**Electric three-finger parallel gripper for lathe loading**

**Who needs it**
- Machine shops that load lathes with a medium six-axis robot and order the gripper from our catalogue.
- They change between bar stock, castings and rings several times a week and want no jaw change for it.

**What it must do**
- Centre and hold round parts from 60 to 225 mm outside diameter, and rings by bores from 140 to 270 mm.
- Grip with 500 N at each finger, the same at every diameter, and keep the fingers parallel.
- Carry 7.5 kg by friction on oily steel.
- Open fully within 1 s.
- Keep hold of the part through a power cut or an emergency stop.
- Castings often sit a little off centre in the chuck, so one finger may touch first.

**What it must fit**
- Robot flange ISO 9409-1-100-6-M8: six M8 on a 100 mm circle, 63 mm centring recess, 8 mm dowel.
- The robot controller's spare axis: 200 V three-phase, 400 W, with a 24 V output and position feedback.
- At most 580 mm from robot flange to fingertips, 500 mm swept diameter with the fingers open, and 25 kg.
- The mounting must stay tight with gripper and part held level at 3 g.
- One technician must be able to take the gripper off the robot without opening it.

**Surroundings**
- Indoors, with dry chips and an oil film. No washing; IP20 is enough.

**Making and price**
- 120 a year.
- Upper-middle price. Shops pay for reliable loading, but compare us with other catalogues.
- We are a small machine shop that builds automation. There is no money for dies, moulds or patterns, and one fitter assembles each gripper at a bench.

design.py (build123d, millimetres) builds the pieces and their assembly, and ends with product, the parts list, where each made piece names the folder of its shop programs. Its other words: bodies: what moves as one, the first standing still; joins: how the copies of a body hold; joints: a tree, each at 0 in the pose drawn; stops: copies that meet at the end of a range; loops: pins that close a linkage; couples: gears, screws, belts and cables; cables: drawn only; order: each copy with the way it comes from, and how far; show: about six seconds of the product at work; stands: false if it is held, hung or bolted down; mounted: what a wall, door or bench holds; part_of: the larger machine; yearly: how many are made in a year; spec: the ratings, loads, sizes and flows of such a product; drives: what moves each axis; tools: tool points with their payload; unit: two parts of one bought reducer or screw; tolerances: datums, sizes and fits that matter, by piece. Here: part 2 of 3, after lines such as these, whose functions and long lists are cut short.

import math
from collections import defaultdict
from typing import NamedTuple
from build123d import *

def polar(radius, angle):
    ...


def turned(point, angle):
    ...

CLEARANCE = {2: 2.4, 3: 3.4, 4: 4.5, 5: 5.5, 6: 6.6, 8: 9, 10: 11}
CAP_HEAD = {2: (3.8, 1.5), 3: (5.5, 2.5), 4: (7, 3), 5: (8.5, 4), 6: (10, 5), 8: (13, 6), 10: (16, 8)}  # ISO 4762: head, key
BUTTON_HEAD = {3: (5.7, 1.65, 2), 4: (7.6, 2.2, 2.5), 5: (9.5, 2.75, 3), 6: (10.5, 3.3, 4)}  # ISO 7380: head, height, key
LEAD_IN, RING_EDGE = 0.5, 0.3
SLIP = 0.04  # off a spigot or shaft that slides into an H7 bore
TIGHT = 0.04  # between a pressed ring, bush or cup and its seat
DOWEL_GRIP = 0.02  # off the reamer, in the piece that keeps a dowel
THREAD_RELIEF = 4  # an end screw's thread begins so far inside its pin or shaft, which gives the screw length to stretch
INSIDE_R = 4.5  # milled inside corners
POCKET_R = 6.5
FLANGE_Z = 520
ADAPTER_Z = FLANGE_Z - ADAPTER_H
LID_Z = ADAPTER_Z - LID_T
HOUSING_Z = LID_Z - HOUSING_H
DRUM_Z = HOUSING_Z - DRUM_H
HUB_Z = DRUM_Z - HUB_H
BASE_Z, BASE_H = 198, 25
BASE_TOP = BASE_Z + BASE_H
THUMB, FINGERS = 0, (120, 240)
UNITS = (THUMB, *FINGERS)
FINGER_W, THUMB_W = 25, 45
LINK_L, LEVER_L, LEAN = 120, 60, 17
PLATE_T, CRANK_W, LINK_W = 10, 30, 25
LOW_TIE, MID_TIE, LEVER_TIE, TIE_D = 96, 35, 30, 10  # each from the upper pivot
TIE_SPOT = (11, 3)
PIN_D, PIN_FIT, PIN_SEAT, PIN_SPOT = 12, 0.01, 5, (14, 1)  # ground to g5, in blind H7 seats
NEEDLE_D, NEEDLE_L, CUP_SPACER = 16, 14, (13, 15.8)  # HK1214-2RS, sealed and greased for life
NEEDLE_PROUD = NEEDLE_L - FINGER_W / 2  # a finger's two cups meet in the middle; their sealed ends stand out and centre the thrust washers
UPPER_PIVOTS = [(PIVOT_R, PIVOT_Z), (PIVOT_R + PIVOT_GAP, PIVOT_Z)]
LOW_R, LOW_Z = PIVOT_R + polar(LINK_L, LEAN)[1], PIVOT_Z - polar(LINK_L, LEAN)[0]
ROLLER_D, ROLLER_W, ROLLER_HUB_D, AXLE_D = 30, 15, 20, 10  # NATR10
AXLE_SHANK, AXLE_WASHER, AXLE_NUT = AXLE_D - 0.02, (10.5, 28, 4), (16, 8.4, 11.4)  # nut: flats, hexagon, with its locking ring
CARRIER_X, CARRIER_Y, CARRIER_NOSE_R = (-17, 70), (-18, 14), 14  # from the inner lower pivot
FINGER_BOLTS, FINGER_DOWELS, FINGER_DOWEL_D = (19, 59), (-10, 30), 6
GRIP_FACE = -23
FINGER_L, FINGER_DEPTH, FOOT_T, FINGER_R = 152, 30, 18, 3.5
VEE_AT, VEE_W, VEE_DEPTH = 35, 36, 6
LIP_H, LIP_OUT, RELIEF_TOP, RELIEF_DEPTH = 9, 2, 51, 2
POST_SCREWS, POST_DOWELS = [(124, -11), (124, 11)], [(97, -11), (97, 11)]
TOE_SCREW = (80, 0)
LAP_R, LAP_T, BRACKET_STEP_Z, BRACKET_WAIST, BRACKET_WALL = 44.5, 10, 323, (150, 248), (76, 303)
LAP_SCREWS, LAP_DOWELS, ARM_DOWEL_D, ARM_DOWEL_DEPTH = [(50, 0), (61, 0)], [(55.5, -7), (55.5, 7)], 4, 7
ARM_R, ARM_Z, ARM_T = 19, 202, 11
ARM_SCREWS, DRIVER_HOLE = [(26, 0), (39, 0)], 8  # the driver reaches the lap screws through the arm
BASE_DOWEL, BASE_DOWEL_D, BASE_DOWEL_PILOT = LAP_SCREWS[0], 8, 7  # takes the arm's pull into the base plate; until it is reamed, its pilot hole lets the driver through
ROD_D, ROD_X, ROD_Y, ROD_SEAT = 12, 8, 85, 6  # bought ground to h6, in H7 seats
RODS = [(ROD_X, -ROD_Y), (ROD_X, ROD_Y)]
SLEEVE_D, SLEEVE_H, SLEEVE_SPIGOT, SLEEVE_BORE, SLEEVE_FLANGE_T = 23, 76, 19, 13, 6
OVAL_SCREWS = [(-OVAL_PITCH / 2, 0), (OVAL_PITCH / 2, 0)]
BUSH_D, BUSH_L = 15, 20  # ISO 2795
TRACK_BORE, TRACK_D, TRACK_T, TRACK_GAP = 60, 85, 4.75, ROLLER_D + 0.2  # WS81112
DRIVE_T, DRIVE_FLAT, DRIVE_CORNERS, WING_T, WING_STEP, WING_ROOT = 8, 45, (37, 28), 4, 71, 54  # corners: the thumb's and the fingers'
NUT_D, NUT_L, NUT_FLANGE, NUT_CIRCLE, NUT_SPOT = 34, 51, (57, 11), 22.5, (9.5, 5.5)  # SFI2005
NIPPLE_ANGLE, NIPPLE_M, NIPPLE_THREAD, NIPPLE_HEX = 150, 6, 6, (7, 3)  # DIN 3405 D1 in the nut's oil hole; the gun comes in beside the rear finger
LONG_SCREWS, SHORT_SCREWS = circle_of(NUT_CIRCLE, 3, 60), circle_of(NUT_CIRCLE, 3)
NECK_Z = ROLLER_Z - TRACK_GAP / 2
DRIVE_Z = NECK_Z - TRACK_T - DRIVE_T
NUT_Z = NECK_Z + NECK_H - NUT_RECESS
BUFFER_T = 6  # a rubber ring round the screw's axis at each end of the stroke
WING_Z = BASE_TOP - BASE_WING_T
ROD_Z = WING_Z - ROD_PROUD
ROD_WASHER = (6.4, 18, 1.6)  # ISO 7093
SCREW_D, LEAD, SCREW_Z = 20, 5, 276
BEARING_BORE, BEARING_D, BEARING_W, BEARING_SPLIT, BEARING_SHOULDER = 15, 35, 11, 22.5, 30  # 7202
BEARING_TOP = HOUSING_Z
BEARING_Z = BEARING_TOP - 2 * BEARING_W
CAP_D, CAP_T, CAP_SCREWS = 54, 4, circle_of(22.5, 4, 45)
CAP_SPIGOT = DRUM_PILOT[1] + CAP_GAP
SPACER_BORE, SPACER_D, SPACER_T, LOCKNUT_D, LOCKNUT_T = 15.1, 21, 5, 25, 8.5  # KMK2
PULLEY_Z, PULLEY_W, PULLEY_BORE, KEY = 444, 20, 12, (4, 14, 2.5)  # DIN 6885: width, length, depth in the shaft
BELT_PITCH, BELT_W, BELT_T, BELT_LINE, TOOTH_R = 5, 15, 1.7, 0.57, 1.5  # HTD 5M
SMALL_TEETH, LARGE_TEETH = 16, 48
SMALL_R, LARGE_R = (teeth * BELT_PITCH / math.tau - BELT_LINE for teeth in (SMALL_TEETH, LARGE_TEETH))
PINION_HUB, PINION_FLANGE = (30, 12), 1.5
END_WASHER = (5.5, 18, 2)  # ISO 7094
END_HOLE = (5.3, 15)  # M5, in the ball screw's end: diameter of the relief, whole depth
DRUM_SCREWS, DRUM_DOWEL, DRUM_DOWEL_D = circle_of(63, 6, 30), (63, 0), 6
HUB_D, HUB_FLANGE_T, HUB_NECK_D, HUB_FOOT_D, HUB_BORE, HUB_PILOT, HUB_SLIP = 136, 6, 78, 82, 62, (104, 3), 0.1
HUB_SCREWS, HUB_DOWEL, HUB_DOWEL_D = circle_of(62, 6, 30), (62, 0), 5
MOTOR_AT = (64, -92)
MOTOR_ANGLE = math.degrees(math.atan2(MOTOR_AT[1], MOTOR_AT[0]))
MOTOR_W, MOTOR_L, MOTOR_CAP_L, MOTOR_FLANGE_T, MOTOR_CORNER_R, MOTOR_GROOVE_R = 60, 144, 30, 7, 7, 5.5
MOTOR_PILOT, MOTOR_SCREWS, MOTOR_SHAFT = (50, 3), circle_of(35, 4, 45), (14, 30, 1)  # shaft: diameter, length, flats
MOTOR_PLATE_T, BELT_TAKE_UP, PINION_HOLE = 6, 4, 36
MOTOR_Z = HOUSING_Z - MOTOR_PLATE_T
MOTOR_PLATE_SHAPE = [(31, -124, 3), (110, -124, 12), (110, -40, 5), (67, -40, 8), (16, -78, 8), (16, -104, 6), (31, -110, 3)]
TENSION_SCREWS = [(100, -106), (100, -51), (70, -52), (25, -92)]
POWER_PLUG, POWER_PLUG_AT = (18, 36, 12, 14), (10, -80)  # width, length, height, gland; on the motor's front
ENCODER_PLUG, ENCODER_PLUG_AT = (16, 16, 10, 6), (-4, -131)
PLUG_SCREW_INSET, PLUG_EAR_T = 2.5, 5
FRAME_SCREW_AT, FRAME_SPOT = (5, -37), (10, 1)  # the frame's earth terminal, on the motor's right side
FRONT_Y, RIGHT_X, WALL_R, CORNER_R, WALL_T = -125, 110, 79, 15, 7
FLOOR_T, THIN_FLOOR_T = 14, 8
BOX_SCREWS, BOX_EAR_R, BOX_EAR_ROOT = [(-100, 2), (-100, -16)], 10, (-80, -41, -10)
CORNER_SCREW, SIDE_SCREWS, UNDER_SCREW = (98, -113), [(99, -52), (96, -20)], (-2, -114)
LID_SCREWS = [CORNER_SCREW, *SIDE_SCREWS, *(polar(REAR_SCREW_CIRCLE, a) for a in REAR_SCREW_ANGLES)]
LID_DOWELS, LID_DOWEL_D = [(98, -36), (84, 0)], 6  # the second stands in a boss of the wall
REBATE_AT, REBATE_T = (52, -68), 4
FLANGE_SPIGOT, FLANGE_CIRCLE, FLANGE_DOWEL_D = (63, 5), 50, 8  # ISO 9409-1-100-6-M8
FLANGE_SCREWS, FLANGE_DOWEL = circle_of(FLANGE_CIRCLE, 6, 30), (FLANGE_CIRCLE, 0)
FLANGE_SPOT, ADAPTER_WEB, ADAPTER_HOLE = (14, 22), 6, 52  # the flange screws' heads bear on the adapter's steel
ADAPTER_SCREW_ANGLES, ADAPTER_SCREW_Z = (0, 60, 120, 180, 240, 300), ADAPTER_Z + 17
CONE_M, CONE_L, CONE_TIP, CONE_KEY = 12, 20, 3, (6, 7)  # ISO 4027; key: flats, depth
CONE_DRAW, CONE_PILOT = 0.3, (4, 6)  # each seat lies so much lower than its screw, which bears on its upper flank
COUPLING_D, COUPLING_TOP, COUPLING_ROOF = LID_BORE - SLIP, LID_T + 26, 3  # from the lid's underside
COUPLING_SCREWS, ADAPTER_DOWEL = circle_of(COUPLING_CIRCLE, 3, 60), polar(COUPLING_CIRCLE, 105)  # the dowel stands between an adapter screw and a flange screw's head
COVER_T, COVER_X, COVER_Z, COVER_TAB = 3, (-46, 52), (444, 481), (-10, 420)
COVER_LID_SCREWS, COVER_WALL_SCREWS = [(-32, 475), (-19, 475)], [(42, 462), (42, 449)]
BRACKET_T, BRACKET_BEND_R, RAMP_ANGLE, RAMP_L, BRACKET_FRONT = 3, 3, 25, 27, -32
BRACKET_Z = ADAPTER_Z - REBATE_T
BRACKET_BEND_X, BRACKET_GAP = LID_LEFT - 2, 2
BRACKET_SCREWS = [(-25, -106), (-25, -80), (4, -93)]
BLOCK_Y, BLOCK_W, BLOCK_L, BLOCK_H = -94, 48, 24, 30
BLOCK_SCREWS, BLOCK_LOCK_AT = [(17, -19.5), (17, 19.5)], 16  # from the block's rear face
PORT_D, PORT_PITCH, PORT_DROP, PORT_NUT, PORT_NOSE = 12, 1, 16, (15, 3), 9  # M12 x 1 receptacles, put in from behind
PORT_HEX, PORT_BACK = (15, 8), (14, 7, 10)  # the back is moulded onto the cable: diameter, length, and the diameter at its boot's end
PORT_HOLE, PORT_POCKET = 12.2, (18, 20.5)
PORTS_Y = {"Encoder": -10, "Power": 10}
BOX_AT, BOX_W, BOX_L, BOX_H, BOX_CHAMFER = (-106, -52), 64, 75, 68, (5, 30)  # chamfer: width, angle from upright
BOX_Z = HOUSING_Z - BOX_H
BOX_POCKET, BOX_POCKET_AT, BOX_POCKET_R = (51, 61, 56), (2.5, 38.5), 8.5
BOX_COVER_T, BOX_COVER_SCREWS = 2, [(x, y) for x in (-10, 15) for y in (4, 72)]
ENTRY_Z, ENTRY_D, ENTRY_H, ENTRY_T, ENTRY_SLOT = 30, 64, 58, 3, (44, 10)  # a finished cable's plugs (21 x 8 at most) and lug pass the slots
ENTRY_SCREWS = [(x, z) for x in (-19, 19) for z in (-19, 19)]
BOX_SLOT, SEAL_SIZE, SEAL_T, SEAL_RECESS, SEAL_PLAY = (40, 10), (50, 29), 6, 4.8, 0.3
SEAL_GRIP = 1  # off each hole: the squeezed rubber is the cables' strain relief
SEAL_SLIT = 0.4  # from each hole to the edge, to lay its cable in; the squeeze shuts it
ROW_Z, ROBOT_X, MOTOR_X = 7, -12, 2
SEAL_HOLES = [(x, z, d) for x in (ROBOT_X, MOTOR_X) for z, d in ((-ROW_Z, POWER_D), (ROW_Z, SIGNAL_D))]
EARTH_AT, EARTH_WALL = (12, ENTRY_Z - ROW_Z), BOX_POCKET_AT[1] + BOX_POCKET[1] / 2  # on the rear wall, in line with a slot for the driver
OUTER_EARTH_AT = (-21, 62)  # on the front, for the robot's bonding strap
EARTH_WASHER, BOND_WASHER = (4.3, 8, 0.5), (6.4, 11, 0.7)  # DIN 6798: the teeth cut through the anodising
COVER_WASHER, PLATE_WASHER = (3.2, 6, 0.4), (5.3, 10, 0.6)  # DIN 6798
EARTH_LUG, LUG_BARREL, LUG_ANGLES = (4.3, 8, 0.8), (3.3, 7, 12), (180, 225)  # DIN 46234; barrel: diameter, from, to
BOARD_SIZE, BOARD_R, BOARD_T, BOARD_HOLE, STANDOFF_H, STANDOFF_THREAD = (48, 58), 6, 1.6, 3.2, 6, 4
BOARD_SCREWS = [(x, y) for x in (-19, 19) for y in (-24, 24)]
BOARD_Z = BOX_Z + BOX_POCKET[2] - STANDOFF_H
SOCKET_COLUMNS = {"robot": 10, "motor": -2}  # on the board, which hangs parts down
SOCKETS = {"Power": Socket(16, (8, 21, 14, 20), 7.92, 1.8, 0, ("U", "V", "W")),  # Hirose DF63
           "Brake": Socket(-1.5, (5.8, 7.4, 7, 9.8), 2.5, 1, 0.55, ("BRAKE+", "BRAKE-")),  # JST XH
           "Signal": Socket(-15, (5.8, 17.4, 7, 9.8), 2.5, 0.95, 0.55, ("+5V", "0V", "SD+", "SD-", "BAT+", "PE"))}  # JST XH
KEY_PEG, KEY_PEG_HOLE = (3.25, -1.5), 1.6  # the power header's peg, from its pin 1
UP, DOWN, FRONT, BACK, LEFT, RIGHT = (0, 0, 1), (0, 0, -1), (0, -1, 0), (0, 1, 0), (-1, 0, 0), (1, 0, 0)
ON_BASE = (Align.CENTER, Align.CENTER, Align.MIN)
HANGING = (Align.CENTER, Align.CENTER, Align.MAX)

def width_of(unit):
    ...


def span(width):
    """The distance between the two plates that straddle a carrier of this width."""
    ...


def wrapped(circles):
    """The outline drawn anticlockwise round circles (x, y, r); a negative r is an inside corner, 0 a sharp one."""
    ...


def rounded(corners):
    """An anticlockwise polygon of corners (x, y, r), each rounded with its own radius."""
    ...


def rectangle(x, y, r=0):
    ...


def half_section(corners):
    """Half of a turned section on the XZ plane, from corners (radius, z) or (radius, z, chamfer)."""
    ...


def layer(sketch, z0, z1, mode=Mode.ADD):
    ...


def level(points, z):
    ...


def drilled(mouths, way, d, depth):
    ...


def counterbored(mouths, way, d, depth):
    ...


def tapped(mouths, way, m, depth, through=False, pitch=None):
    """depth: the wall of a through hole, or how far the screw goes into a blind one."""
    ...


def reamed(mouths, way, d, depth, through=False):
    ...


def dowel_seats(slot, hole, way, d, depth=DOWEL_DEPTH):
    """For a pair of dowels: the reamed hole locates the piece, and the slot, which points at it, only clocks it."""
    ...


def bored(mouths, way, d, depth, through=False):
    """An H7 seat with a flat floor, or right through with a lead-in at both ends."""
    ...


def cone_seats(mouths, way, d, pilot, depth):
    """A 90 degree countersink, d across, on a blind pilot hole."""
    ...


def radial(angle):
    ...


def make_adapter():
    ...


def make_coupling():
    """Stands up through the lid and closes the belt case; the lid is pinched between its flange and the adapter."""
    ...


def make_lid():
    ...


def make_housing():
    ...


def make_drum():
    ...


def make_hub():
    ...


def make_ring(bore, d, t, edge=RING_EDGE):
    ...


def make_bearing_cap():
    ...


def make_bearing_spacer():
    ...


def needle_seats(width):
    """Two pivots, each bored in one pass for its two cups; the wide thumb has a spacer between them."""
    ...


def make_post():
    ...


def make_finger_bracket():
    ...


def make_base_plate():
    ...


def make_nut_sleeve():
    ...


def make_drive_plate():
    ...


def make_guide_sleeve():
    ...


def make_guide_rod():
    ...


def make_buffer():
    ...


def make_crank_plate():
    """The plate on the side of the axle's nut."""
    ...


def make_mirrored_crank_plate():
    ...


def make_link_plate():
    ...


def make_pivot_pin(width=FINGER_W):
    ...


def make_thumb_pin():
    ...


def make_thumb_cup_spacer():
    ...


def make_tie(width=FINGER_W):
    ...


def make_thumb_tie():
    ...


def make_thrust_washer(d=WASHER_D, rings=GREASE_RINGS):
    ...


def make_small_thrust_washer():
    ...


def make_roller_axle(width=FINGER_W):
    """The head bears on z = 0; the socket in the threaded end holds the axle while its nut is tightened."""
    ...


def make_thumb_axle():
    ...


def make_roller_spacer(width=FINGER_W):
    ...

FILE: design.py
def make_thumb_roller_spacer():
    return make_roller_spacer(THUMB_W)


def make_carrier(width=FINGER_W):
    (x0, x1), (y0, y1) = CARRIER_X, CARRIER_Y
    with BuildPart() as part:
        layer(rounded([(x0, y0, 1), (x1, y0, 1), (x1, y1, 1), (x0, y1, CARRIER_NOSE_R)]), -width / 2, width / 2)
        needle_seats(width)
        tapped([(x, y0, 0) for x in FINGER_BOLTS], FRONT, 10, 17)
        reamed([(x, y0, 0) for x in FINGER_DOWELS], FRONT, FINGER_DOWEL_D - DOWEL_GRIP, 8)
    return part.part


def make_thumb_carrier():
    return make_carrier(THUMB_W)


def make_finger():
    """The grip face is x = 0 and the seat y = 0."""
    foot, tip, back = CARRIER_X[1] - GRIP_FACE, -FINGER_L, FINGER_DEPTH
    relief = back - RELIEF_DEPTH
    with BuildPart() as part:
        layer(rounded([
            (0, tip, 1), (back + LIP_OUT, tip, 1), (back + LIP_OUT, tip + LIP_H, 1), (relief, tip + LIP_H + 2, FINGER_R), (relief, tip + RELIEF_TOP - 2, FINGER_R),
            (back, tip + RELIEF_TOP + 2, 1), (back, -FOOT_T, FINGER_R), (foot, -FOOT_T, 1), (foot, 0, 1), (0, 0, 1),
            (0, tip + VEE_AT + VEE_W / 2, 1), (VEE_DEPTH, tip + VEE_AT, FINGER_R), (0, tip + VEE_AT - VEE_W / 2, 1)]), -FINGER_W / 2, FINGER_W / 2)
        drilled([(x - GRIP_FACE, 0, 0) for x in FINGER_BOLTS], BACK, CLEARANCE[10], FOOT_T)
        dowel_seats(*[(x - GRIP_FACE, 0, 0) for x in FINGER_DOWELS], BACK, FINGER_DOWEL_D)
    return part.part


# ---- Sheet pieces and the cable way
def make_motor_plate():
    with BuildPart() as part:
        with BuildSketch():
            add(rounded(MOTOR_PLATE_SHAPE))
            with Locations(*TENSION_SCREWS):
                SlotCenterToCenter(BELT_TAKE_UP, 6, rotation=MOTOR_ANGLE, mode=Mode.SUBTRACT)
        extrude(amount=MOTOR_PLATE_T)
        bored([(*MOTOR_AT, 0)], DOWN, MOTOR_PILOT[0], MOTOR_PLATE_T, through=True)
        tapped([(MOTOR_AT[0] + x, MOTOR_AT[1] + y, 0) for x, y in MOTOR_SCREWS], DOWN, 5, MOTOR_PLATE_T, through=True)
    return part.part


def make_belt_cover():
    (x0, x1), (z0, z1), (tab_x, tab_z) = COVER_X, COVER_Z, COVER_TAB
    with BuildPart() as part:
        with BuildSketch():
            add(Pos(0, -LID_Z) * rounded([(x0, tab_z, 2), (tab_x, tab_z, 2), (tab_x, z0, 2), (x1, z0, 2), (x1, z1, 2), (x0, z1, 2)]))
            with Locations(*((x, z - LID_Z) for x, z in COVER_LID_SCREWS + COVER_WALL_SCREWS)):
                Circle(CLEARANCE[4] / 2, mode=Mode.SUBTRACT)
        extrude(amount=COVER_T)
    return part.part


def bracket_foot():
    right, rear, tab = REBATE_AT[0] - BRACKET_GAP, BLOCK_Y + BLOCK_W / 2, BLOCK_Y - BLOCK_W / 2
    with BuildSketch() as sketch:
        add(rounded([(BRACKET_FRONT, FRONT_Y, 2), (right, FRONT_Y, 2), (right, rear, POCKET_R), (BRACKET_BEND_X, rear, 0), (BRACKET_BEND_X, tab, 0), (BRACKET_FRONT, tab, 2)]))
        with Locations(*BRACKET_SCREWS):
            Circle(CLEARANCE[5] / 2, mode=Mode.SUBTRACT)
    return sketch.sketch


def bracket_ramp():
    with BuildSketch() as sketch:
        add(rounded([(0, -BLOCK_W / 2, 0), (RAMP_L, -BLOCK_W / 2, 2), (RAMP_L, BLOCK_W / 2, 2), (0, BLOCK_W / 2, 0)]))
        with Locations(*((RAMP_L - BLOCK_L + x, y) for x, y in BLOCK_SCREWS)):
            Circle(CLEARANCE[4] / 2, mode=Mode.SUBTRACT)
    return sketch.sketch


BEND_AXIS = Axis((BRACKET_BEND_X, BLOCK_Y, BRACKET_T + BRACKET_BEND_R), (0, 1, 0))
RAMP = Location(BEND_AXIS.position) * Rot(0, RAMP_ANGLE, 0) * Pos(0, 0, -BRACKET_T - BRACKET_BEND_R) * Rot(0, 0, 180)  # x runs up the ramp's underside


def make_connector_bracket():
    with BuildPart() as part:
        extrude(bracket_foot(), amount=BRACKET_T, dir=UP)
        revolve(part.faces().sort_by(Axis.X)[0], BEND_AXIS, RAMP_ANGLE)
        with BuildSketch(Plane(RAMP)):
            add(bracket_ramp())
        extrude(amount=BRACKET_T)
    return part.part


def make_connector_block():
    with BuildPart() as part:
        with BuildSketch(Plane.YZ):
            with Locations((0, -BLOCK_H / 2)):
                RectangleRounded(BLOCK_W, BLOCK_H, 1.5)
        extrude(amount=BLOCK_L)
        ports = [(0, y, -PORT_DROP) for y in PORTS_Y.values()]
        drilled(ports, LEFT, PORT_HOLE, BLOCK_L)
        counterbored(ports, LEFT, *PORT_POCKET)
        tapped(level(BLOCK_SCREWS, 0), UP, 4, 6.5)
        for way in (FRONT, BACK):
            tapped([(BLOCK_LOCK_AT, way[1] * BLOCK_W / 2, -PORT_DROP)], way, 4, BLOCK_W / 2 - PORTS_Y["Power"] - PORT_POCKET[0] / 2 + 0.5, through=True)
    return part.part


def make_junction_box():
    """The front face is y = 0 and the open underside z = 0."""
    wide, high = BOX_CHAMFER[0], BOX_CHAMFER[0] / math.tan(math.radians(BOX_CHAMFER[1]))
    front = Plane.XZ.shift_origin((0, 0, ENTRY_Z))
    with BuildPart() as part:
        with BuildSketch(Plane.XZ):
            Polygon((wide - BOX_W / 2, 0), (BOX_W / 2, 0), (BOX_W / 2, BOX_H), (wide - BOX_W / 2, BOX_H), (-BOX_W / 2, BOX_H - high), (-BOX_W / 2, high), align=None)
        extrude(amount=-BOX_L)
        with BuildSketch():
            with Locations(BOX_POCKET_AT):
                RectangleRounded(*BOX_POCKET[:2], BOX_POCKET_R)
        extrude(amount=BOX_POCKET[2], mode=Mode.SUBTRACT)
        with BuildSketch(front):
            RectangleRounded(*SEAL_SIZE, INSIDE_R)
        extrude(amount=-SEAL_RECESS, mode=Mode.SUBTRACT)
        with BuildSketch(front):
            with Locations((0, -ROW_Z), (0, ROW_Z)):
                SlotOverall(*BOX_SLOT)
        extrude(amount=-BOX_POCKET_AT[1], mode=Mode.SUBTRACT)
        tapped([(EARTH_AT[0], BOX_L, EARTH_AT[1])], BACK, 4, BOX_L - EARTH_WALL, through=True)
        tapped([(x, 0, ENTRY_Z + z) for x, z in ENTRY_SCREWS], FRONT, 5, 2 * BOX_POCKET_R, through=True)
        tapped([(OUTER_EARTH_AT[0], 0, OUTER_EARTH_AT[1])], FRONT, 4, 7.5)
        tapped(level(BOX_COVER_SCREWS, 0), DOWN, 3, 6)
        tapped([(BOX_POCKET_AT[0] + x, BOX_POCKET_AT[1] + y, BOX_H) for x, y in BOARD_SCREWS], UP, 3, BOX_H - BOX_POCKET[2], through=True)
        tapped([(x - BOX_AT[0], y - BOX_AT[1], BOX_H) for x, y in BOX_SCREWS], UP, 6, BOX_H - BOX_POCKET[2], through=True)
    return part.part


def make_box_cover():
    with BuildPart() as part:
        with BuildSketch():
            add(rectangle((BOX_CHAMFER[0] - BOX_W / 2, BOX_W / 2), (0, BOX_L), 1))
            with Locations(*BOX_COVER_SCREWS):
                Circle(CLEARANCE[3] / 2, mode=Mode.SUBTRACT)
        extrude(amount=BOX_COVER_T)
    return part.part


def make_entry_plate():
    with BuildPart() as part:
        with BuildSketch():
            Circle(ENTRY_D / 2)
            Rectangle(ENTRY_D + 1, ENTRY_H, mode=Mode.INTERSECT)
            with Locations((0, -ROW_Z), (0, ROW_Z)):
                SlotOverall(*ENTRY_SLOT, mode=Mode.SUBTRACT)
            with Locations(*ENTRY_SCREWS):
                Circle(CLEARANCE[5] / 2, mode=Mode.SUBTRACT)
        extrude(amount=ENTRY_T)
    return part.part


def make_cable_seal():
    with BuildPart() as part:
        with BuildSketch():
            RectangleRounded(*(size - SEAL_PLAY for size in SEAL_SIZE), INSIDE_R)
            for x, z, d in SEAL_HOLES:
                with Locations((x, z)):
                    Circle((d - SEAL_GRIP) / 2, mode=Mode.SUBTRACT)
                with Locations((x, 2 * z)):
                    Rectangle(SEAL_SLIT, 2 * ROW_Z, mode=Mode.SUBTRACT)
        extrude(amount=SEAL_T)
    return part.part


def make_junction_board():
    with BuildPart() as part:
        with BuildSketch():
            RectangleRounded(*BOARD_SIZE, BOARD_R)
            with Locations(*BOARD_SCREWS):
                Circle(BOARD_HOLE / 2, mode=Mode.SUBTRACT)
            for column in SOCKET_COLUMNS.values():
                for socket in SOCKETS.values():
                    with Locations(*(socket.pin(column, pole) for pole in socket.poles)):
                        Circle(socket.hole / 2, mode=Mode.SUBTRACT)
                with Locations(SOCKETS["Power"].pin(column, "U")), Locations(KEY_PEG):
                    Circle(KEY_PEG_HOLE / 2, mode=Mode.SUBTRACT)
        extrude(amount=BOARD_T)
    return part.part


# ---- Bought parts
def key_socket(key, top, depth):
    with Locations((0, 0, top)):
        add(hexagon(key, -depth), mode=Mode.SUBTRACT)


def hexagon(flats, height):
    with BuildPart() as part:
        with BuildSketch():
            RegularPolygon(flats / 2, 6, major_radius=False)
        extrude(amount=height)
    return part.part


def make_cap_screw(m, length):
    head, key = CAP_HEAD[m]
    with BuildPart() as part:
        revolve(half_section([(0, -length), (m / 2, -length, m / 10), (m / 2, 0), (head / 2, 0), (head / 2, m, m / 10), (0, m)]), Axis.Z)
        key_socket(key, m, 0.55 * m)
    return part.part


def make_button_screw(m, length):
    head, height, key = BUTTON_HEAD[m]
    with BuildPart() as part:
        revolve(half_section([(0, -length), (m / 2, -length, m / 10), (m / 2, 0), (0, 0)]), Axis.Z)
        with BuildSketch(Plane.XZ):
            with BuildLine():
                Polyline((0.6 * key, height), (0, height), (0, 0), (head / 2, 0), (head / 2, 0.15 * height))
                RadiusArc((0.6 * key, height), (head / 2, 0.15 * height), 0.6 * head)
            make_face()
        revolve(axis=Axis.Z)
        key_socket(key, height, 0.6 * height)
    return part.part


def make_set_screw(m, length):
    with BuildPart() as part:
        revolve(half_section([(0, -length), (m / 2, -length, m / 10), (m / 2, 0), (0, 0)]), Axis.Z)
        key_socket(m / 2, 0, 2.3)
    return part.part


def make_cone_screw():
    with BuildPart() as part:
        revolve(half_section([(0, -CONE_L), (CONE_M / 2, -CONE_L, (CONE_M - CONE_TIP) / 2), (CONE_M / 2, 0, 1), (0, 0)]), Axis.Z)
        key_socket(CONE_KEY[0], 0, CONE_KEY[1])
    return part.part


def make_grease_nipple():
    with BuildPart() as part:
        add(hexagon(*NIPPLE_HEX))
        Cylinder(NIPPLE_M / 2, NIPPLE_THREAD, align=HANGING)
        cone_seats([(0, 0, NIPPLE_HEX[1])], UP, 5, 2, 2)
    return part.part


def make_dowel(d, length):
    with BuildPart() as part:
        revolve(half_section([(0, 0), (d / 2, 0, d / 10), (d / 2, length, d / 10), (0, length)]), Axis.Z)
    return part.part


def make_axle_nut():
    flats, height, top = AXLE_NUT
    with BuildPart() as part:
        revolve(half_section([(AXLE_D / 2, 0), (flats / 2 + 1.3, 0, 1.2), (flats / 2 + 1.3, height, 1.2), (AXLE_D / 2, height)]), Axis.Z)
        add(hexagon(flats, height), mode=Mode.INTERSECT)
        revolve(half_section([(AXLE_D / 2, height), (flats / 2 - 0.5, height), (flats / 2 - 1.6, top), (AXLE_D / 2, top)]), Axis.Z)
    return part.part


def make_locknut():
    with BuildPart() as part:
        add(make_ring(BEARING_BORE, LOCKNUT_D, LOCKNUT_T))
        with PolarLocations(LOCKNUT_D / 2, 4):
            Box(4, 4, LOCKNUT_T, align=ON_BASE, mode=Mode.SUBTRACT)
    return part.part


def make_key():
    """Lies along z in the ball screw's keyway, on +x."""
    with BuildPart() as part:
        with BuildSketch(Plane.YZ.offset(PULLEY_BORE / 2 - KEY[2])):
            SlotOverall(KEY[1], KEY[0], rotation=90)
        extrude(amount=KEY[0])
    return part.part


def make_ball_screw():
    """Bought with its ends machined; z = 0 is the bearings' shoulder."""
    start, seat, end = SCREW_Z - BEARING_Z, PULLEY_Z - BEARING_Z, PULLEY_Z + PULLEY_W - LEAD_IN - BEARING_Z
    with BuildPart() as part:
        revolve(half_section([(0, start), (SCREW_D / 2, start, 1), (SCREW_D / 2, 0), (BEARING_BORE / 2, 0), (BEARING_BORE / 2, seat, LEAD_IN), (PULLEY_BORE / 2, seat),
                              (PULLEY_BORE / 2, end, LEAD_IN), (0, end)]), Axis.Z)
        drilled([(0, 0, end)], UP, 5, END_HOLE[1])
        counterbored([(0, 0, end)], UP, END_HOLE[0], THREAD_RELIEF)
        with Locations((0, 0, seat + PULLEY_W / 2)):
            add(make_key(), mode=Mode.SUBTRACT)
    return part.part


OIL_HOLE = (*polar(NUT_FLANGE[0] / 2, NIPPLE_ANGLE), NUT_FLANGE[1] / 2)


def make_ball_nut():
    """The flange's outer face, which has the counterbores, is z = 0 and seats on the sleeve; the screws' heads bear on its plain side."""
    flange, bore = NUT_FLANGE[0] / 2 - SLIP / 2, SCREW_D / 2 + 0.05
    with BuildPart() as part:
        revolve(half_section([(bore, 0), (flange, 0, 0.3), (flange, NUT_FLANGE[1], 0.3), (NUT_D / 2, NUT_FLANGE[1]), (NUT_D / 2, NUT_L, LEAD_IN), (bore, NUT_L)]), Axis.Z)
        drilled(level(LONG_SCREWS + SHORT_SCREWS, NUT_FLANGE[1]), UP, CLEARANCE[5], NUT_FLANGE[1])
        counterbored(level(LONG_SCREWS + SHORT_SCREWS, 0), DOWN, *NUT_SPOT)
        drilled([OIL_HOLE], radial(NIPPLE_ANGLE), NIPPLE_M, NIPPLE_THREAD + 2)
    return part.part


def toothed(radius, teeth):
    with BuildSketch() as sketch:
        Circle(radius)
        with PolarLocations(radius - BELT_LINE, teeth):
            Circle(TOOTH_R, mode=Mode.SUBTRACT)
    return sketch.sketch


def make_screw_pulley():
    with BuildPart() as part:
        layer(toothed(LARGE_R, LARGE_TEETH), 0, PULLEY_W)
        Cylinder(PULLEY_BORE / 2, PULLEY_W, align=ON_BASE, mode=Mode.SUBTRACT)
        layer(rectangle((0, PULLEY_BORE / 2 - KEY[2] + KEY[0] + 0.3), (-KEY[0] / 2, KEY[0] / 2)), 0, PULLEY_W, Mode.SUBTRACT)
    return part.part


def make_motor_pulley():
    """z = 0 is level with the screw pulley's underside; the hub hangs below."""
    with BuildPart() as part:
        layer(toothed(SMALL_R, SMALL_TEETH), 0, PULLEY_W)
        Cylinder(PINION_HUB[0] / 2, PINION_HUB[1], align=HANGING)
        with Locations((0, 0, 0), (0, 0, PULLEY_W - PINION_FLANGE)):
            Cylinder(PINION_HUB[0] / 2, PINION_FLANGE, align=ON_BASE)
        Hole(MOTOR_SHAFT[0] / 2)
        for way in ((1, 0, 0), BACK):
            drilled([(way[0] * PINION_HUB[0] / 2, way[1] * PINION_HUB[0] / 2, -PINION_HUB[1] / 2)], way, 5, PINION_HUB[0] / 2)
    return part.part


def make_belt():
    with BuildPart() as part:
        layer(wrapped([(0, 0, LARGE_R + BELT_T), (*MOTOR_AT, SMALL_R + BELT_T)]), 0, BELT_W)
        layer(wrapped([(0, 0, LARGE_R), (*MOTOR_AT, SMALL_R)]), 0, BELT_W, Mode.SUBTRACT)
    return part.part


def motor_section(width):
    """The motor's square frame, with a groove down each corner for the flange screws."""
    start = MOTOR_SCREWS[0][0] - MOTOR_GROOVE_R
    corner = [(width / 2, start, 1.5), (start, start, MOTOR_GROOVE_R), (start, width / 2, 1.5)]
    return rounded([turned(point, angle) for angle in range(0, 360, 90) for point in corner])


def plug_screws(size):
    return [(way * (size[0] / 2 - PLUG_SCREW_INSET), PLUG_SCREW_INSET - size[1] / 2) for way in (-1, 1)]


def plug_threads(size, at):
    return [(at[0] + x, -MOTOR_W / 2, at[1] + z) for x, z in plug_screws(size)]


def make_motor():
    """The flange's face is z = 0."""
    with BuildPart() as part:
        with BuildSketch():
            RectangleRounded(MOTOR_W, MOTOR_W, MOTOR_CORNER_R)
        extrude(amount=-MOTOR_FLANGE_T)
        layer(motor_section(MOTOR_W), MOTOR_CAP_L - MOTOR_L, -MOTOR_FLANGE_T)
        revolve(half_section([(0, 0), (MOTOR_PILOT[0] / 2 - SLIP / 2, 0), (MOTOR_PILOT[0] / 2 - SLIP / 2, MOTOR_PILOT[1], LEAD_IN), (0, MOTOR_PILOT[1])]), Axis.Z)
        drilled([(0, 0, MOTOR_PILOT[1])], UP, MOTOR_SHAFT[0] + 0.1, MOTOR_L - MOTOR_CAP_L)
        drilled(level(MOTOR_SCREWS, 0), UP, CLEARANCE[5], MOTOR_FLANGE_T)
        drilled(plug_threads(POWER_PLUG, POWER_PLUG_AT), FRONT, 2, 7)
        drilled([(MOTOR_W / 2, *FRAME_SCREW_AT)], RIGHT, 4, 9)
        counterbored([(MOTOR_W / 2, *FRAME_SCREW_AT)], RIGHT, *FRAME_SPOT)
    return part.part


def make_encoder_cap():
    with BuildPart() as part:
        layer(motor_section(MOTOR_W), -MOTOR_L, MOTOR_CAP_L - MOTOR_L)
        chamfer(part.faces().sort_by(Axis.Z)[0].edges(), 1)
        drilled(plug_threads(ENCODER_PLUG, ENCODER_PLUG_AT), FRONT, 2, 7)
    return part.part


def make_motor_shaft():
    d, length, flat = MOTOR_SHAFT
    inside = MOTOR_L - MOTOR_CAP_L - MOTOR_PILOT[1] - 0.1
    with BuildPart() as part:
        revolve(half_section([(0, -inside), (d / 2, -inside), (d / 2, length, LEAD_IN), (0, length)]), Axis.Z)
        for angle in (0, 90):
            layer(Rot(0, 0, angle) * rectangle((d / 2 - flat, d), (-d, d)), MOTOR_PILOT[1] + 2, length, Mode.SUBTRACT)
    return part.part


def make_motor_plug(size):
    """Sits on z = 0; its cable leaves along +y."""
    width, length, height, gland = size
    with BuildPart() as part:
        layer(rectangle((-width / 2, width / 2), (-length / 2, length / 2), 1.5), 0, height)
        chamfer(part.faces().sort_by(Axis.Z)[-1].edges(), 1)
        layer(rectangle((-width, width), (-length, 2 * PLUG_SCREW_INSET - length / 2)), PLUG_EAR_T, height, Mode.SUBTRACT)
        with BuildSketch(Plane.XZ.offset(-length / 2)):
            with Locations((0, height / 2)):
                Circle(height / 2 - 1)
        extrude(amount=-gland)
        drilled(level(plug_screws(size), PLUG_EAR_T), UP, CLEARANCE[2], PLUG_EAR_T)
    return part.part


PORT_THREAD = BLOCK_L - PORT_POCKET[1] + PORT_NUT[1] + PORT_NOSE


def make_receptacle(poles):
    """Its hexagon bears on z = 0, from behind the block's front wall. The moulded back covers the contacts' joints and grips the cable's sheath."""
    r, floor, (back, length, boot) = PORT_D / 2, PORT_THREAD - PORT_NOSE, PORT_BACK
    with BuildPart() as part:
        revolve(half_section([
            (0, -PORT_POCKET[1]), (boot / 2, -PORT_POCKET[1]), (back / 2, -PORT_HEX[1] - length), (back / 2, 0), (r, 0),
            (r, PORT_THREAD, LEAD_IN), (r - 1.5, PORT_THREAD), (r - 1.5, floor), (0, floor)]), Axis.Z)
        add(hexagon(PORT_HEX[0], -PORT_HEX[1]))
        with Locations((0, 0, floor)):
            with PolarLocations(2.8, poles):
                Cylinder(0.45, PORT_NOSE - 2, align=ON_BASE)
    return part.part


def make_receptacle_nut():
    with BuildPart() as part:
        add(hexagon(*PORT_NUT))
        Hole(PORT_D / 2)
    return part.part


def make_standoff():
    with BuildPart() as part:
        add(hexagon(5.5, STANDOFF_H))
        Cylinder(1.5, 6, align=HANGING)
        drilled([(0, 0, STANDOFF_H)], UP, 3, STANDOFF_THREAD)
    return part.part


def make_earth_lug():
    """The ring lies on z = 0, and the wire comes in along -x."""
    d, start, end = LUG_BARREL
    with BuildPart() as part:
        add(make_ring(*EARTH_LUG, edge=0))
        layer(rectangle((EARTH_LUG[0] / 2 + 1, end), (-d / 2, d / 2)), 0, EARTH_LUG[2])
        with BuildSketch(Plane.YZ.offset(start)):
            with Locations((0, EARTH_LUG[2] / 2 + d / 2)):
                Circle(d / 2)
        extrude(amount=end - start)
    return part.part


def make_board_plug(socket):
    width, length, _, mated = socket.size
    with BuildPart() as part:
        layer(rectangle((0.8 - width / 2, width / 2 - 0.8), (0.8 - length / 2, length / 2 - 0.8)), 2, mated)
        layer(rectangle((-width / 2, 0), (-2, 2)), 2, mated)
    return part.part


def make_board_socket(socket):
    with BuildPart() as part:
        Box(*socket.size[:3], align=ON_BASE)
        add(make_board_plug(socket), mode=Mode.SUBTRACT)
        with Locations((-socket.off_centre, 0)), GridLocations(0, socket.pitch, 1, len(socket.poles)):
            Cylinder(0.4 * socket.hole, 2 * BOARD_T, align=HANGING)
    return part.part


# ---- Where each copy sits, what it moves with, and the word by which the order of assembly finds it
SEATS = defaultdict(list)
FLIP, STAND, OUTWARD = Rot(0, 180, 0), Rot(90, 0, 0), Rot(0, 90, 0)
UNIT_NAMES = dict(zip(UNITS, ("thumb", "rear finger", "left finger")))


def seat(name, places, body="frame", tag=""):
    SEATS[name] += [(place, body, tag) for place in (places if isinstance(places, list) else [places])]


def heads_up(points, z):
    return [Pos(x, y, z) for x, y in points]


def heads_down(points, z):
    return [Pos(x, y, z) * FLIP for x, y in points]


def copies(name, *words):
    """The copies of a piece whose body or tag has all these words."""
    return [f"{name}-{k}" for k, (_, body, tag) in enumerate(SEATS[name], 1) if all(word in f"{body} {tag}" for word in words)]


def placed(name, piece):
    return [place * piece for place, _, _ in SEATS[name]]


def sized(unit, name):
    """The thumb's own, wider piece, or the fingers'."""
    return {"Pivot pin": "Thumb pin", "Roller axle": "Thumb axle"}.get(name, f"Thumb {name.lower()}") if unit == THUMB else name


for name, z in (("Housing", HOUSING_Z), ("Lid", LID_Z), ("Coupling", LID_Z), ("Adapter", ADAPTER_Z), ("Drum", DRUM_Z), ("Hub", HUB_Z), ("Base plate", BASE_Z), ("Bearing cap", BEARING_TOP + CAP_SPIGOT),
                ("Motor plate", MOTOR_Z), ("Connector bracket", BRACKET_Z), ("Belt", PULLEY_Z + (PULLEY_W - BELT_W) / 2)):
    seat(name, Pos(0, 0, z))
seat("Buffer", Pos(0, 0, BASE_TOP), tag="lower")
seat("Buffer", Pos(0, 0, HUB_Z - BUFFER_T), tag="upper")
seat("Flange screw", heads_down(FLANGE_SCREWS, ADAPTER_Z + FLANGE_SPOT[1]))
seat("Flange dowel", heads_up([FLANGE_DOWEL], FLANGE_Z - 9))
seat("Adapter screw", [Rot(0, 0, angle) * Pos((COUPLING_D - CONE_M + CONE_TIP) / 2 + CONE_DRAW + CONE_L, 0, ADAPTER_SCREW_Z) * OUTWARD for angle in ADAPTER_SCREW_ANGLES])

seat("Adapter dowel", heads_up([ADAPTER_DOWEL], LID_Z))
seat("Coupling screw", heads_down(COUPLING_SCREWS, LID_Z))
seat("Lid screw", heads_up(LID_SCREWS, ADAPTER_Z))
seat("Long lid screw", heads_down([UNDER_SCREW], HOUSING_Z))
seat("Drum screw", heads_up(DRUM_SCREWS, HOUSING_Z + THIN_FLOOR_T))
seat("Hub screw", heads_down(HUB_SCREWS, DRUM_Z - HUB_FLANGE_T))
seat("Hub dowel", heads_down([HUB_DOWEL], DRUM_Z + 7))
seat("Cap screw", heads_up(CAP_SCREWS, BEARING_TOP + CAP_SPIGOT + CAP_T))
seat("Post screw", heads_up(POST_SCREWS, HOUSING_Z + FLOOR_T))
seat("Toe screw", heads_down([TOE_SCREW], WING_Z))
seat("Dowel", heads_up(LID_DOWELS, LID_Z - 8), tag="housing")
seat("Dowel", heads_up([DRUM_DOWEL], HOUSING_Z - 9), tag="drum")
seat("Dowel", heads_up(POST_DOWELS, HOUSING_Z - 8), tag="post")
seat("Rod screw", heads_up(RODS, HOUSING_Z + FLOOR_T))
seat("Rod washer", heads_down(RODS, ROD_Z))
seat("Rod end screw", heads_down(RODS, ROD_Z - ROD_WASHER[2]))
for word, guide in zip(("front", "rear"), heads_up(RODS, DRIVE_Z)):
    seat("Guide rod", guide * Pos(0, 0, ROD_Z - DRIVE_Z), tag=word)
    seat("Guide sleeve", guide * Pos(0, 0, WING_T), "carriage", word)
    seat("Guide bush", guide, "carriage", f"{word} low")
    seat("Guide bush", guide * Pos(0, 0, WING_T + SLEEVE_H - BUSH_L), "carriage", f"{word} high")
    seat("Sleeve screw", [guide * at for at in heads_down(OVAL_SCREWS, 0)], "carriage", word)

for word, z in (("lower", BEARING_Z), ("upper", BEARING_Z + BEARING_W)):
    seat("Bearing outer ring", Pos(0, 0, z), tag=word)
    seat("Bearing inner ring", Pos(0, 0, z), "screw", word)
for name, z in (("Ball screw", BEARING_Z), ("Bearing spacer", BEARING_TOP), ("Locknut", BEARING_TOP + SPACER_T), ("Key", PULLEY_Z + PULLEY_W / 2),
                ("Screw pulley", PULLEY_Z), ("End washer", PULLEY_Z + PULLEY_W), ("End screw", PULLEY_Z + PULLEY_W + END_WASHER[2])):
    seat(name, Pos(0, 0, z), "screw")
for name, z in (("Drive plate", DRIVE_Z), ("Nut sleeve", NECK_Z), ("Ball nut", NUT_Z)):
    seat(name, Pos(0, 0, z), "carriage")
seat("Grease nipple", Pos(0, 0, NUT_Z) * Pos(OIL_HOLE) * Rot(0, 0, NIPPLE_ANGLE) * OUTWARD * Rot(0, 0, 90), "carriage")
seat("Track ring", Pos(0, 0, NECK_Z - TRACK_T), "carriage", "lower")
seat("Track ring", Pos(0, 0, NECK_Z + TRACK_GAP), "carriage", "upper")
seat("Carriage screw", heads_up(LONG_SCREWS, NUT_Z + NUT_FLANGE[1]), "carriage")
seat("Nut screw", heads_up(SHORT_SCREWS, NUT_Z + NUT_FLANGE[1]), "carriage")

MOTOR = Pos(*MOTOR_AT, MOTOR_Z)
POWER_PLUG_SEAT, ENCODER_PLUG_SEAT = (MOTOR * Pos(x, -MOTOR_W / 2, z) * STAND for x, z in (POWER_PLUG_AT, ENCODER_PLUG_AT))
seat("Motor", MOTOR)
seat("Encoder cap", MOTOR)
seat("Motor shaft", MOTOR, "rotor")
seat("Motor pulley", Pos(*MOTOR_AT, PULLEY_Z), "rotor")
seat("Pulley set screw", [Pos(*MOTOR_AT, PULLEY_Z - PINION_HUB[1] / 2) * Rot(0, 0, a) * OUTWARD * Pos(0, 0, MOTOR_SHAFT[0] / 2 - MOTOR_SHAFT[2] + 8) for a in (0, 90)], "rotor")
seat("Frame screw", MOTOR * Pos(MOTOR_W / 2 - FRAME_SPOT[1], *FRAME_SCREW_AT) * OUTWARD)
seat("Motor screw", [MOTOR * at for at in heads_down(MOTOR_SCREWS, -MOTOR_FLANGE_T)])
for at in TENSION_SCREWS:
    seat("Tension washer", heads_down([at], MOTOR_Z), tag="right" if at[0] > MOTOR_AT[0] else "left")
    seat("Tension screw", heads_down([at], MOTOR_Z - 1), tag="right" if at[0] > MOTOR_AT[0] else "left")
for name, place, size in (("Power plug", POWER_PLUG_SEAT, POWER_PLUG), ("Encoder plug", ENCODER_PLUG_SEAT, ENCODER_PLUG)):
    seat(name, place)
    seat("Plug screw", [place * at for at in heads_up(plug_screws(size), PLUG_EAR_T)])

COVER = Pos(0, FRONT_Y, LID_Z) * STAND
BLOCK = Pos(0, 0, BRACKET_Z) * RAMP * Pos(RAMP_L - BLOCK_L, 0, 0)
BOX = Pos(*BOX_AT, BOX_Z)
ENTRY = BOX * Pos(0, 0, ENTRY_Z) * STAND
EARTH = BOX * Pos(EARTH_AT[0], EARTH_WALL, EARTH_AT[1]) * STAND
LUGS = [EARTH * Pos(0, 0, EARTH_WASHER[2] + k * EARTH_LUG[2]) * Rot(0, 0, angle) for k, angle in enumerate(LUG_ANGLES)]
OUTER_EARTH = BOX * Pos(OUTER_EARTH_AT[0], 0, OUTER_EARTH_AT[1]) * STAND
BOARD = Pos(BOX_AT[0] + BOX_POCKET_AT[0], BOX_AT[1] + BOX_POCKET_AT[1], BOARD_Z) * FLIP
seat("Belt cover", COVER)
seat("Cover screw", [COVER * Pos(x, z - LID_Z, COVER_T) for x, z in COVER_LID_SCREWS + COVER_WALL_SCREWS])
seat("Plate washer", heads_up(BRACKET_SCREWS, BRACKET_Z + BRACKET_T), tag="bracket")
seat("Bracket screw", heads_up(BRACKET_SCREWS, BRACKET_Z + BRACKET_T + PLATE_WASHER[2]))
seat("Connector block", BLOCK)
seat("Earth washer", [BLOCK * at for at in heads_up(BLOCK_SCREWS, BRACKET_T)], tag="block")
seat("Block screw", [BLOCK * at for at in heads_up(BLOCK_SCREWS, BRACKET_T + EARTH_WASHER[2])])
for kind, y in PORTS_Y.items():
    seat(f"{kind} receptacle", BLOCK * Pos(PORT_POCKET[1], y, -PORT_DROP) * OUTWARD)
    seat("Receptacle nut", BLOCK * Pos(BLOCK_L, y, -PORT_DROP) * OUTWARD)
    seat("Receptacle set screw", BLOCK * Pos(BLOCK_LOCK_AT, y, -PORT_DROP) * Rot(math.copysign(90, -y), 0, 0) * Pos(0, 0, PORT_HEX[0] / 2 + 6))
seat("Junction box", BOX)
seat("Bonding washer", heads_up(BOX_SCREWS, HOUSING_Z + FLOOR_T))
seat("Box screw", heads_up(BOX_SCREWS, HOUSING_Z + FLOOR_T + BOND_WASHER[2]))
seat("Earth washer", EARTH, tag="inner")
seat("Earth lug", LUGS, tag="inner")
seat("Earth screw", EARTH * Pos(0, 0, EARTH_WASHER[2] + len(LUGS) * EARTH_LUG[2]), tag="inner")
seat("Earth washer", OUTER_EARTH, tag="outer")
seat("Earth screw", OUTER_EARTH * Pos(0, 0, EARTH_WASHER[2]), tag="outer")
seat("Box cover", BOX * Pos(0, 0, -BOX_COVER_T))
seat("Cover washer", [BOX * at for at in heads_down(BOX_COVER_SCREWS, -BOX_COVER_T)])
seat("Box cover screw", [BOX * at for at in heads_down(BOX_COVER_SCREWS, -BOX_COVER_T - COVER_WASHER[2])])
seat("Cable seal", ENTRY * Pos(0, 0, -SEAL_RECESS))
seat("Entry plate", ENTRY)
seat("Plate washer", [ENTRY * at for at in heads_up(ENTRY_SCREWS, ENTRY_T)], tag="entry")
seat("Entry screw", [ENTRY * at for at in heads_up(ENTRY_SCREWS, ENTRY_T + PLATE_WASHER[2])])
seat("Junction board", BOARD)
seat("Standoff", [BOARD * at for at in heads_up(BOARD_SCREWS, -STANDOFF_H)])
seat("Board screw", [BOARD * at for at in heads_up(BOARD_SCREWS, BOARD_T)])
for kind, socket in SOCKETS.items():
    for part_name in ("socket", "lead plug"):
        for side, x in SOCKET_COLUMNS.items():
            seat(f"{kind} {part_name}", BOARD * Pos(x, socket.row, BOARD_T), tag=side)

for unit, word in UNIT_NAMES.items():
    width, gap = width_of(unit), span(width_of(unit)) / 2
    around = Rot(0, 0, unit)
    upright = around * STAND
    crank, link = (upright * Pos(*pivot) * Rot(0, 0, LEAN) for pivot in UPPER_PIVOTS)
    carrier = upright * Pos(LOW_R, LOW_Z)
    sides = (("near", Location()), ("far", FLIP))

    seat("Post" if unit == THUMB else "Finger bracket", upright * Pos(*UPPER_PIVOTS[0]), tag=word)
    if unit != THUMB:
        seat("Arm screw", [around * at for at in heads_down(LAP_SCREWS, HUB_Z - LAP_T)], tag=f"{word} lap")
        seat("Arm screw", [around * at for at in heads_down(ARM_SCREWS, ARM_Z)], tag=f"{word} base")
        seat("Arm dowel", [around * at for at in heads_up(LAP_DOWELS, HUB_Z - 7)], tag=word)
        seat("Base dowel", around * Pos(*BASE_DOWEL, ARM_Z + LEAD_IN), tag=word)

    for frame, body in ((crank, f"{word} crank"), (link, f"{word} link")):
        for pivot, holder, height in ((frame, "frame", "upper"), (frame * Pos(0, -LINK_L), f"{word} carrier", "lower")):
            seat(sized(unit, "Pivot pin"), pivot * Pos(0, 0, -gap - PIN_SEAT), body, height)
            if unit == THUMB:
                seat("Thumb cup spacer", pivot * Pos(0, 0, (FINGER_W - THUMB_W) / 2), holder, height)
            for side, face in sides:
                seat("Needle bearing", pivot * face * Pos(0, 0, width / 2 + NEEDLE_PROUD - NEEDLE_L), holder, f"{word} {height} {side}")
                seat("Small thrust washer" if pivot is link else "Thrust washer", pivot * face * Pos(0, 0, width / 2), holder, f"{word} {height} {side}")
                seat("Pivot screw", pivot * face * Pos(0, 0, gap + PLATE_T - PIN_SPOT[1]), body, f"{height} {side}")
        ties = [(frame * Pos(0, -LOW_TIE), "Tie screw", 0)]
        if frame is crank:
            ties.append((frame * Pos(-LEVER_TIE, 0), "Lever screw", TIE_SPOT[1]))
            if unit != THUMB:
                ties.append((frame * Pos(0, -MID_TIE), "Crank screw", 0))
        for place, screw, sunk in ties:
            seat(sized(unit, "Tie"), place * Pos(0, 0, -gap), body)
            for side, face in sides:
                seat(screw, place * face * Pos(0, 0, gap + PLATE_T - sunk), body, side)
    seat("Crank plate", crank * Pos(0, 0, gap), f"{word} crank", "near")
    seat("Mirrored crank plate", crank * FLIP * Pos(0, 0, gap), f"{word} crank", "far")

    axle = crank * Pos(-LEVER_L, 0)
    for side, face in sides:
        seat("Link plate", link * face * Pos(0, 0, gap), f"{word} link", side)
        seat(sized(unit, "Roller spacer"), axle * face * Pos(0, 0, ROLLER_W / 2), f"{word} crank", side)
    seat(sized(unit, "Roller axle"), axle * Pos(0, 0, -gap - PLATE_T), f"{word} crank")
    seat("Roller hub", axle * Pos(0, 0, -ROLLER_W / 2), f"{word} crank")
    seat("Roller", axle * Pos(0, 0, LEAD_IN - ROLLER_W / 2), f"{word} roller")
    seat("Axle washer", axle * Pos(0, 0, gap + PLATE_T), f"{word} crank")
    seat("Axle nut", axle * Pos(0, 0, gap + PLATE_T + AXLE_WASHER[2]), f"{word} crank")

    seat(sized(unit, "Carrier"), carrier, f"{word} carrier")
    seat("Finger", carrier * Pos(GRIP_FACE, CARRIER_Y[0]), f"{word} carrier")
    seat("Finger screw", [carrier * Pos(x, CARRIER_Y[0] - FOOT_T) * STAND for x in FINGER_BOLTS], f"{word} carrier")
    seat("Dowel", [carrier * Pos(x, CARRIER_Y[0] + 8) * STAND for x in FINGER_DOWELS], f"{word} carrier")

# Every screw goes in with medium-strength thread locker, but for those on serrated washers, which carry the earth, and those in plastic plugs or on the board.
CAP_SCREW_SIZES = {
    "Flange screw": (8, 25), "Coupling screw": (5, 14), "Lid screw": (8, 30), "Long lid screw": (8, 50), "Drum screw": (6, 20), "Hub screw": (5, 16),
    "Cap screw": (4, 12), "Post screw": (10, 30), "Toe screw": (8, 25), "Arm screw": (6, 20), "Rod screw": (6, 16), "Rod end screw": (6, 12),
    "End screw": (5, 16), "Carriage screw": (5, 65), "Nut screw": (5, 20), "Sleeve screw": (5, 10), "Motor screw": (5, 12), "Tension screw": (5, 16),
    "Plug screw": (2, 10), "Cover screw": (4, 10), "Bracket screw": (5, 12), "Block screw": (4, 10), "Box screw": (6, 25), "Entry screw": (5, 12),
    "Board screw": (3, 5), "Earth screw": (4, 8), "Tie screw": (5, 20), "Finger screw": (10, 35)}
BUTTON_SCREW_SIZES = {"Pivot screw": (6, 16), "Lever screw": (5, 16), "Crank screw": (5, 20), "Box cover screw": (3, 8), "Frame screw": (4, 6)}
SET_SCREW_SIZES = {"Pulley set screw": (5, 8), "Receptacle set screw": (4, 6)}
DOWEL_SIZES = {"Dowel": (6, 16), "Adapter dowel": (LID_DOWEL_D, 24), "Flange dowel": (FLANGE_DOWEL_D, 16), "Hub dowel": (HUB_DOWEL_D, 12), "Arm dowel": (ARM_DOWEL_D, 12),
               "Base dowel": (BASE_DOWEL_D, 20)}


def fasteners(name):
    for sizes, make in ((CAP_SCREW_SIZES, make_cap_screw), (BUTTON_SCREW_SIZES, make_button_screw), (SET_SCREW_SIZES, make_set_screw), (DOWEL_SIZES, make_dowel)):
        if name in sizes:
            return placed(name, make(*sizes[name]))


if __name__ == "__main__":
    assembly = Compound(children=[
        *placed("Housing", make_housing()),  # Housing
        *placed("Lid", make_lid()),  # Lid
        *placed("Adapter", make_adapter()),  # Adapter
        *placed("Coupling", make_coupling()),  # Coupling
        *placed("Drum", make_drum()),  # Drum
        *placed("Hub", make_hub()),  # Hub
        *placed("Post", make_post()),  # Post
        *placed("Finger bracket", make_finger_bracket()),  # Finger bracket
        *placed("Base plate", make_base_plate()),  # Base plate
        *placed("Bearing cap", make_bearing_cap()),  # Bearing cap
        *placed("Bearing spacer", make_bearing_spacer()),  # Bearing spacer
        *placed("Nut sleeve", make_nut_sleeve()),  # Nut sleeve
        *placed("Drive plate", make_drive_plate()),  # Drive plate
        *placed("Guide sleeve", make_guide_sleeve()),  # Guide sleeve
        *placed("Guide rod", make_guide_rod()),  # Guide rod
        *placed("Buffer", make_buffer()),  # Buffer
        *placed("Crank plate", make_crank_plate()),  # Crank plate
        *placed("Mirrored crank plate", make_mirrored_crank_plate()),  # Mirrored crank plate
        *placed("Link plate", make_link_plate()),  # Link plate
        *placed("Pivot pin", make_pivot_pin()),  # Pivot pin
        *placed("Thumb pin", make_thumb_pin()),  # Thumb pin
        *placed("Thumb cup spacer", make_thumb_cup_spacer()),  # Thumb cup spacer
        *placed("Tie", make_tie()),  # Tie
        *placed("Thumb tie", make_thumb_tie()),  # Thumb tie
        *placed("Thrust washer", make_thrust_washer()),  # Thrust washer
        *placed("Small thrust washer", make_small_thrust_washer()),  # Small thrust washer
        *placed("Roller axle", make_roller_axle()),  # Roller axle
        *placed("Thumb axle", make_thumb_axle()),  # Thumb axle
        *placed("Roller spacer", make_roller_spacer()),  # Roller spacer
        *placed("Thumb roller spacer", make_thumb_roller_spacer()),  # Thumb roller spacer
        *placed("Carrier", make_carrier()),  # Carrier
        *placed("Thumb carrier", make_thumb_carrier()),  # Thumb carrier
        *placed("Finger", make_finger()),  # Finger
        *placed("Motor plate", make_motor_plate()),  # Motor plate
        *placed("Belt cover", make_belt_cover()),  # Belt cover
        *placed("Connector bracket", make_connector_bracket()),  # Connector bracket
        *placed("Connector block", make_connector_block()),  # Connector block
        *placed("Junction box", make_junction_box()),  # Junction box
        *placed("Box cover", make_box_cover()),  # Box cover
        *placed("Entry plate", make_entry_plate()),  # Entry plate
        *placed("Cable seal", make_cable_seal()),  # Cable seal
        *placed("Junction board", make_junction_board()),  # Junction board
        *placed("Motor", make_motor()),  # Motor
        *placed("Encoder cap", make_encoder_cap()),  # Encoder cap
        *placed("Motor shaft", make_motor_shaft()),  # Motor shaft
        *placed("Motor pulley", make_motor_pulley()),  # Motor pulley
        *placed("Screw pulley", make_screw_pulley()),  # Screw pulley
        *placed("Belt", make_belt()),  # Belt
        *placed("Ball screw", make_ball_screw()),  # Ball screw
        *placed("Ball nut", make_ball_nut()),  # Ball nut
        *placed("Grease nipple", make_grease_nipple()),  # Grease nipple
        *placed("Locknut", make_locknut()),  # Locknut
        *placed("Key", make_key()),  # Key
        *placed("Axle nut", make_axle_nut()),  # Axle nut
        *placed("Standoff", make_standoff()),  # Standoff
        *placed("Bearing inner ring", make_ring(BEARING_BORE, BEARING_SPLIT, BEARING_W)),  # Bearing inner ring
        *placed("Bearing outer ring", make_ring(BEARING_SPLIT + 0.2, BEARING_D, BEARING_W)),  # Bearing outer ring
        *placed("Track ring", make_ring(TRACK_BORE, TRACK_D, TRACK_T)),  # Track ring
        *placed("Guide bush", make_ring(ROD_D + 0.06, BUSH_D + TIGHT, BUSH_L)),  # Guide bush
        *placed("Needle bearing", make_ring(PIN_D + 0.03, NEEDLE_D, NEEDLE_L)),  # Needle bearing
        *placed("Roller hub", make_ring(AXLE_D, ROLLER_HUB_D, ROLLER_W)),  # Roller hub
        *placed("Roller", make_ring(ROLLER_HUB_D + 0.1, ROLLER_D, ROLLER_W - 2 * LEAD_IN)),  # Roller
        *placed("Axle washer", make_ring(*AXLE_WASHER)),  # Axle washer
        *placed("End washer", make_ring(*END_WASHER, edge=0)),  # End washer
        *placed("Rod washer", make_ring(*ROD_WASHER, edge=0)),  # Rod washer
        *placed("Tension washer", make_ring(5.3, 10, 1, edge=0)),  # Tension washer
        *placed("Bonding washer", make_ring(*BOND_WASHER, edge=0)),  # Bonding washer
        *placed("Earth washer", make_ring(*EARTH_WASHER, edge=0)),  # Earth washer
        *placed("Plate washer", make_ring(*PLATE_WASHER, edge=0)),  # Plate washer
        *placed("Cover washer", make_ring(*COVER_WASHER, edge=0)),  # Cover washer
        *placed("Earth lug", make_earth_lug()),  # Earth lug
        *placed("Power plug", make_motor_plug(POWER_PLUG)),  # Power plug
        *placed("Encoder plug", make_motor_plug(ENCODER_PLUG)),  # Encoder plug
        *placed("Power receptacle", make_receptacle(6)),  # Power receptacle
        *placed("Encoder receptacle", make_receptacle(8)),  # Encoder receptacle
        *placed("Receptacle nut", make_receptacle_nut()),  # Receptacle nut
        *placed("Power socket", make_board_socket(SOCKETS["Power"])),  # Power socket
        *placed("Brake socket", make_board_socket(SOCKETS["Brake"])),  # Brake socket
        *placed("Signal socket", make_board_socket(SOCKETS["Signal"])),  # Signal socket
        *placed("Power lead plug", make_board_plug(SOCKETS["Power"])),  # Power lead plug
        *placed("Brake lead plug", make_board_plug(SOCKETS["Brake"])),  # Brake lead plug
        *placed("Signal lead plug", make_board_plug(SOCKETS["Signal"])),  # Signal lead plug
        *placed("Adapter screw", make_cone_screw()),  # Adapter screw
        *fasteners("Flange screw"),  # Flange screw
        *fasteners("Coupling screw"),  # Coupling screw
        *fasteners("Lid screw"),  # Lid screw
        *fasteners("Long lid screw"),  # Long lid screw
        *fasteners("Drum screw"),  # Drum screw
        *fasteners("Hub screw"),  # Hub screw
        *fasteners("Cap screw"),  # Cap screw
        *fasteners("Post screw"),  # Post screw
        *fasteners("Toe screw"),  # Toe screw
        *fasteners("Arm screw"),  # Arm screw
        *fasteners("Rod screw"),  # Rod screw
        *fasteners("Rod end screw"),  # Rod end screw
        *fasteners("End screw"),  # End screw
        *fasteners("Carriage screw"),  # Carriage screw
        *fasteners("Nut screw"),  # Nut screw
        *fasteners("Sleeve screw"),  # Sleeve screw
        *fasteners("Motor screw"),  # Motor screw
        *fasteners("Tension screw"),  # Tension screw
        *fasteners("Plug screw"),  # Plug screw
        *fasteners("Cover screw"),  # Cover screw
        *fasteners("Bracket screw"),  # Bracket screw
        *fasteners("Block screw"),  # Block screw
        *fasteners("Box screw"),  # Box screw
        *fasteners("Entry screw"),  # Entry screw
        *fasteners("Board screw"),  # Board screw
        *fasteners("Earth screw"),  # Earth screw
        *fasteners("Tie screw"),  # Tie screw
        *fasteners("Finger screw"),  # Finger screw
        *fasteners("Pivot screw"),  # Pivot screw
        *fasteners("Lever screw"),  # Lever screw
        *fasteners("Crank screw"),  # Crank screw
        *fasteners("Box cover screw"),  # Box cover screw
        *fasteners("Frame screw"),  # Frame screw
        *fasteners("Pulley set screw"),  # Pulley set screw
        *fasteners("Receptacle set screw"),  # Receptacle set screw
        *fasteners("Dowel"),  # Dowel
        *fasteners("Adapter dowel"),  # Adapter dowel
        *fasteners("Flange dowel"),  # Flange dowel
        *fasteners("Hub dowel"),  # Hub dowel
        *fasteners("Arm dowel"),  # Arm dowel
        *fasteners("Base dowel"),  # Base dowel
    ])


# ---- What the pieces are made of, and what is bought
FRAME_BLACK, LINK_GREY, BLACK_STEEL = "#34383a anodised aluminium", "#454c4e anodised aluminium", "blackened steel"
ALLOY, STRONG_ALLOY, FREE_STEEL = "aluminium 6061-T6", "aluminium 7075-T6", "free-cutting steel 11SMnPb30"
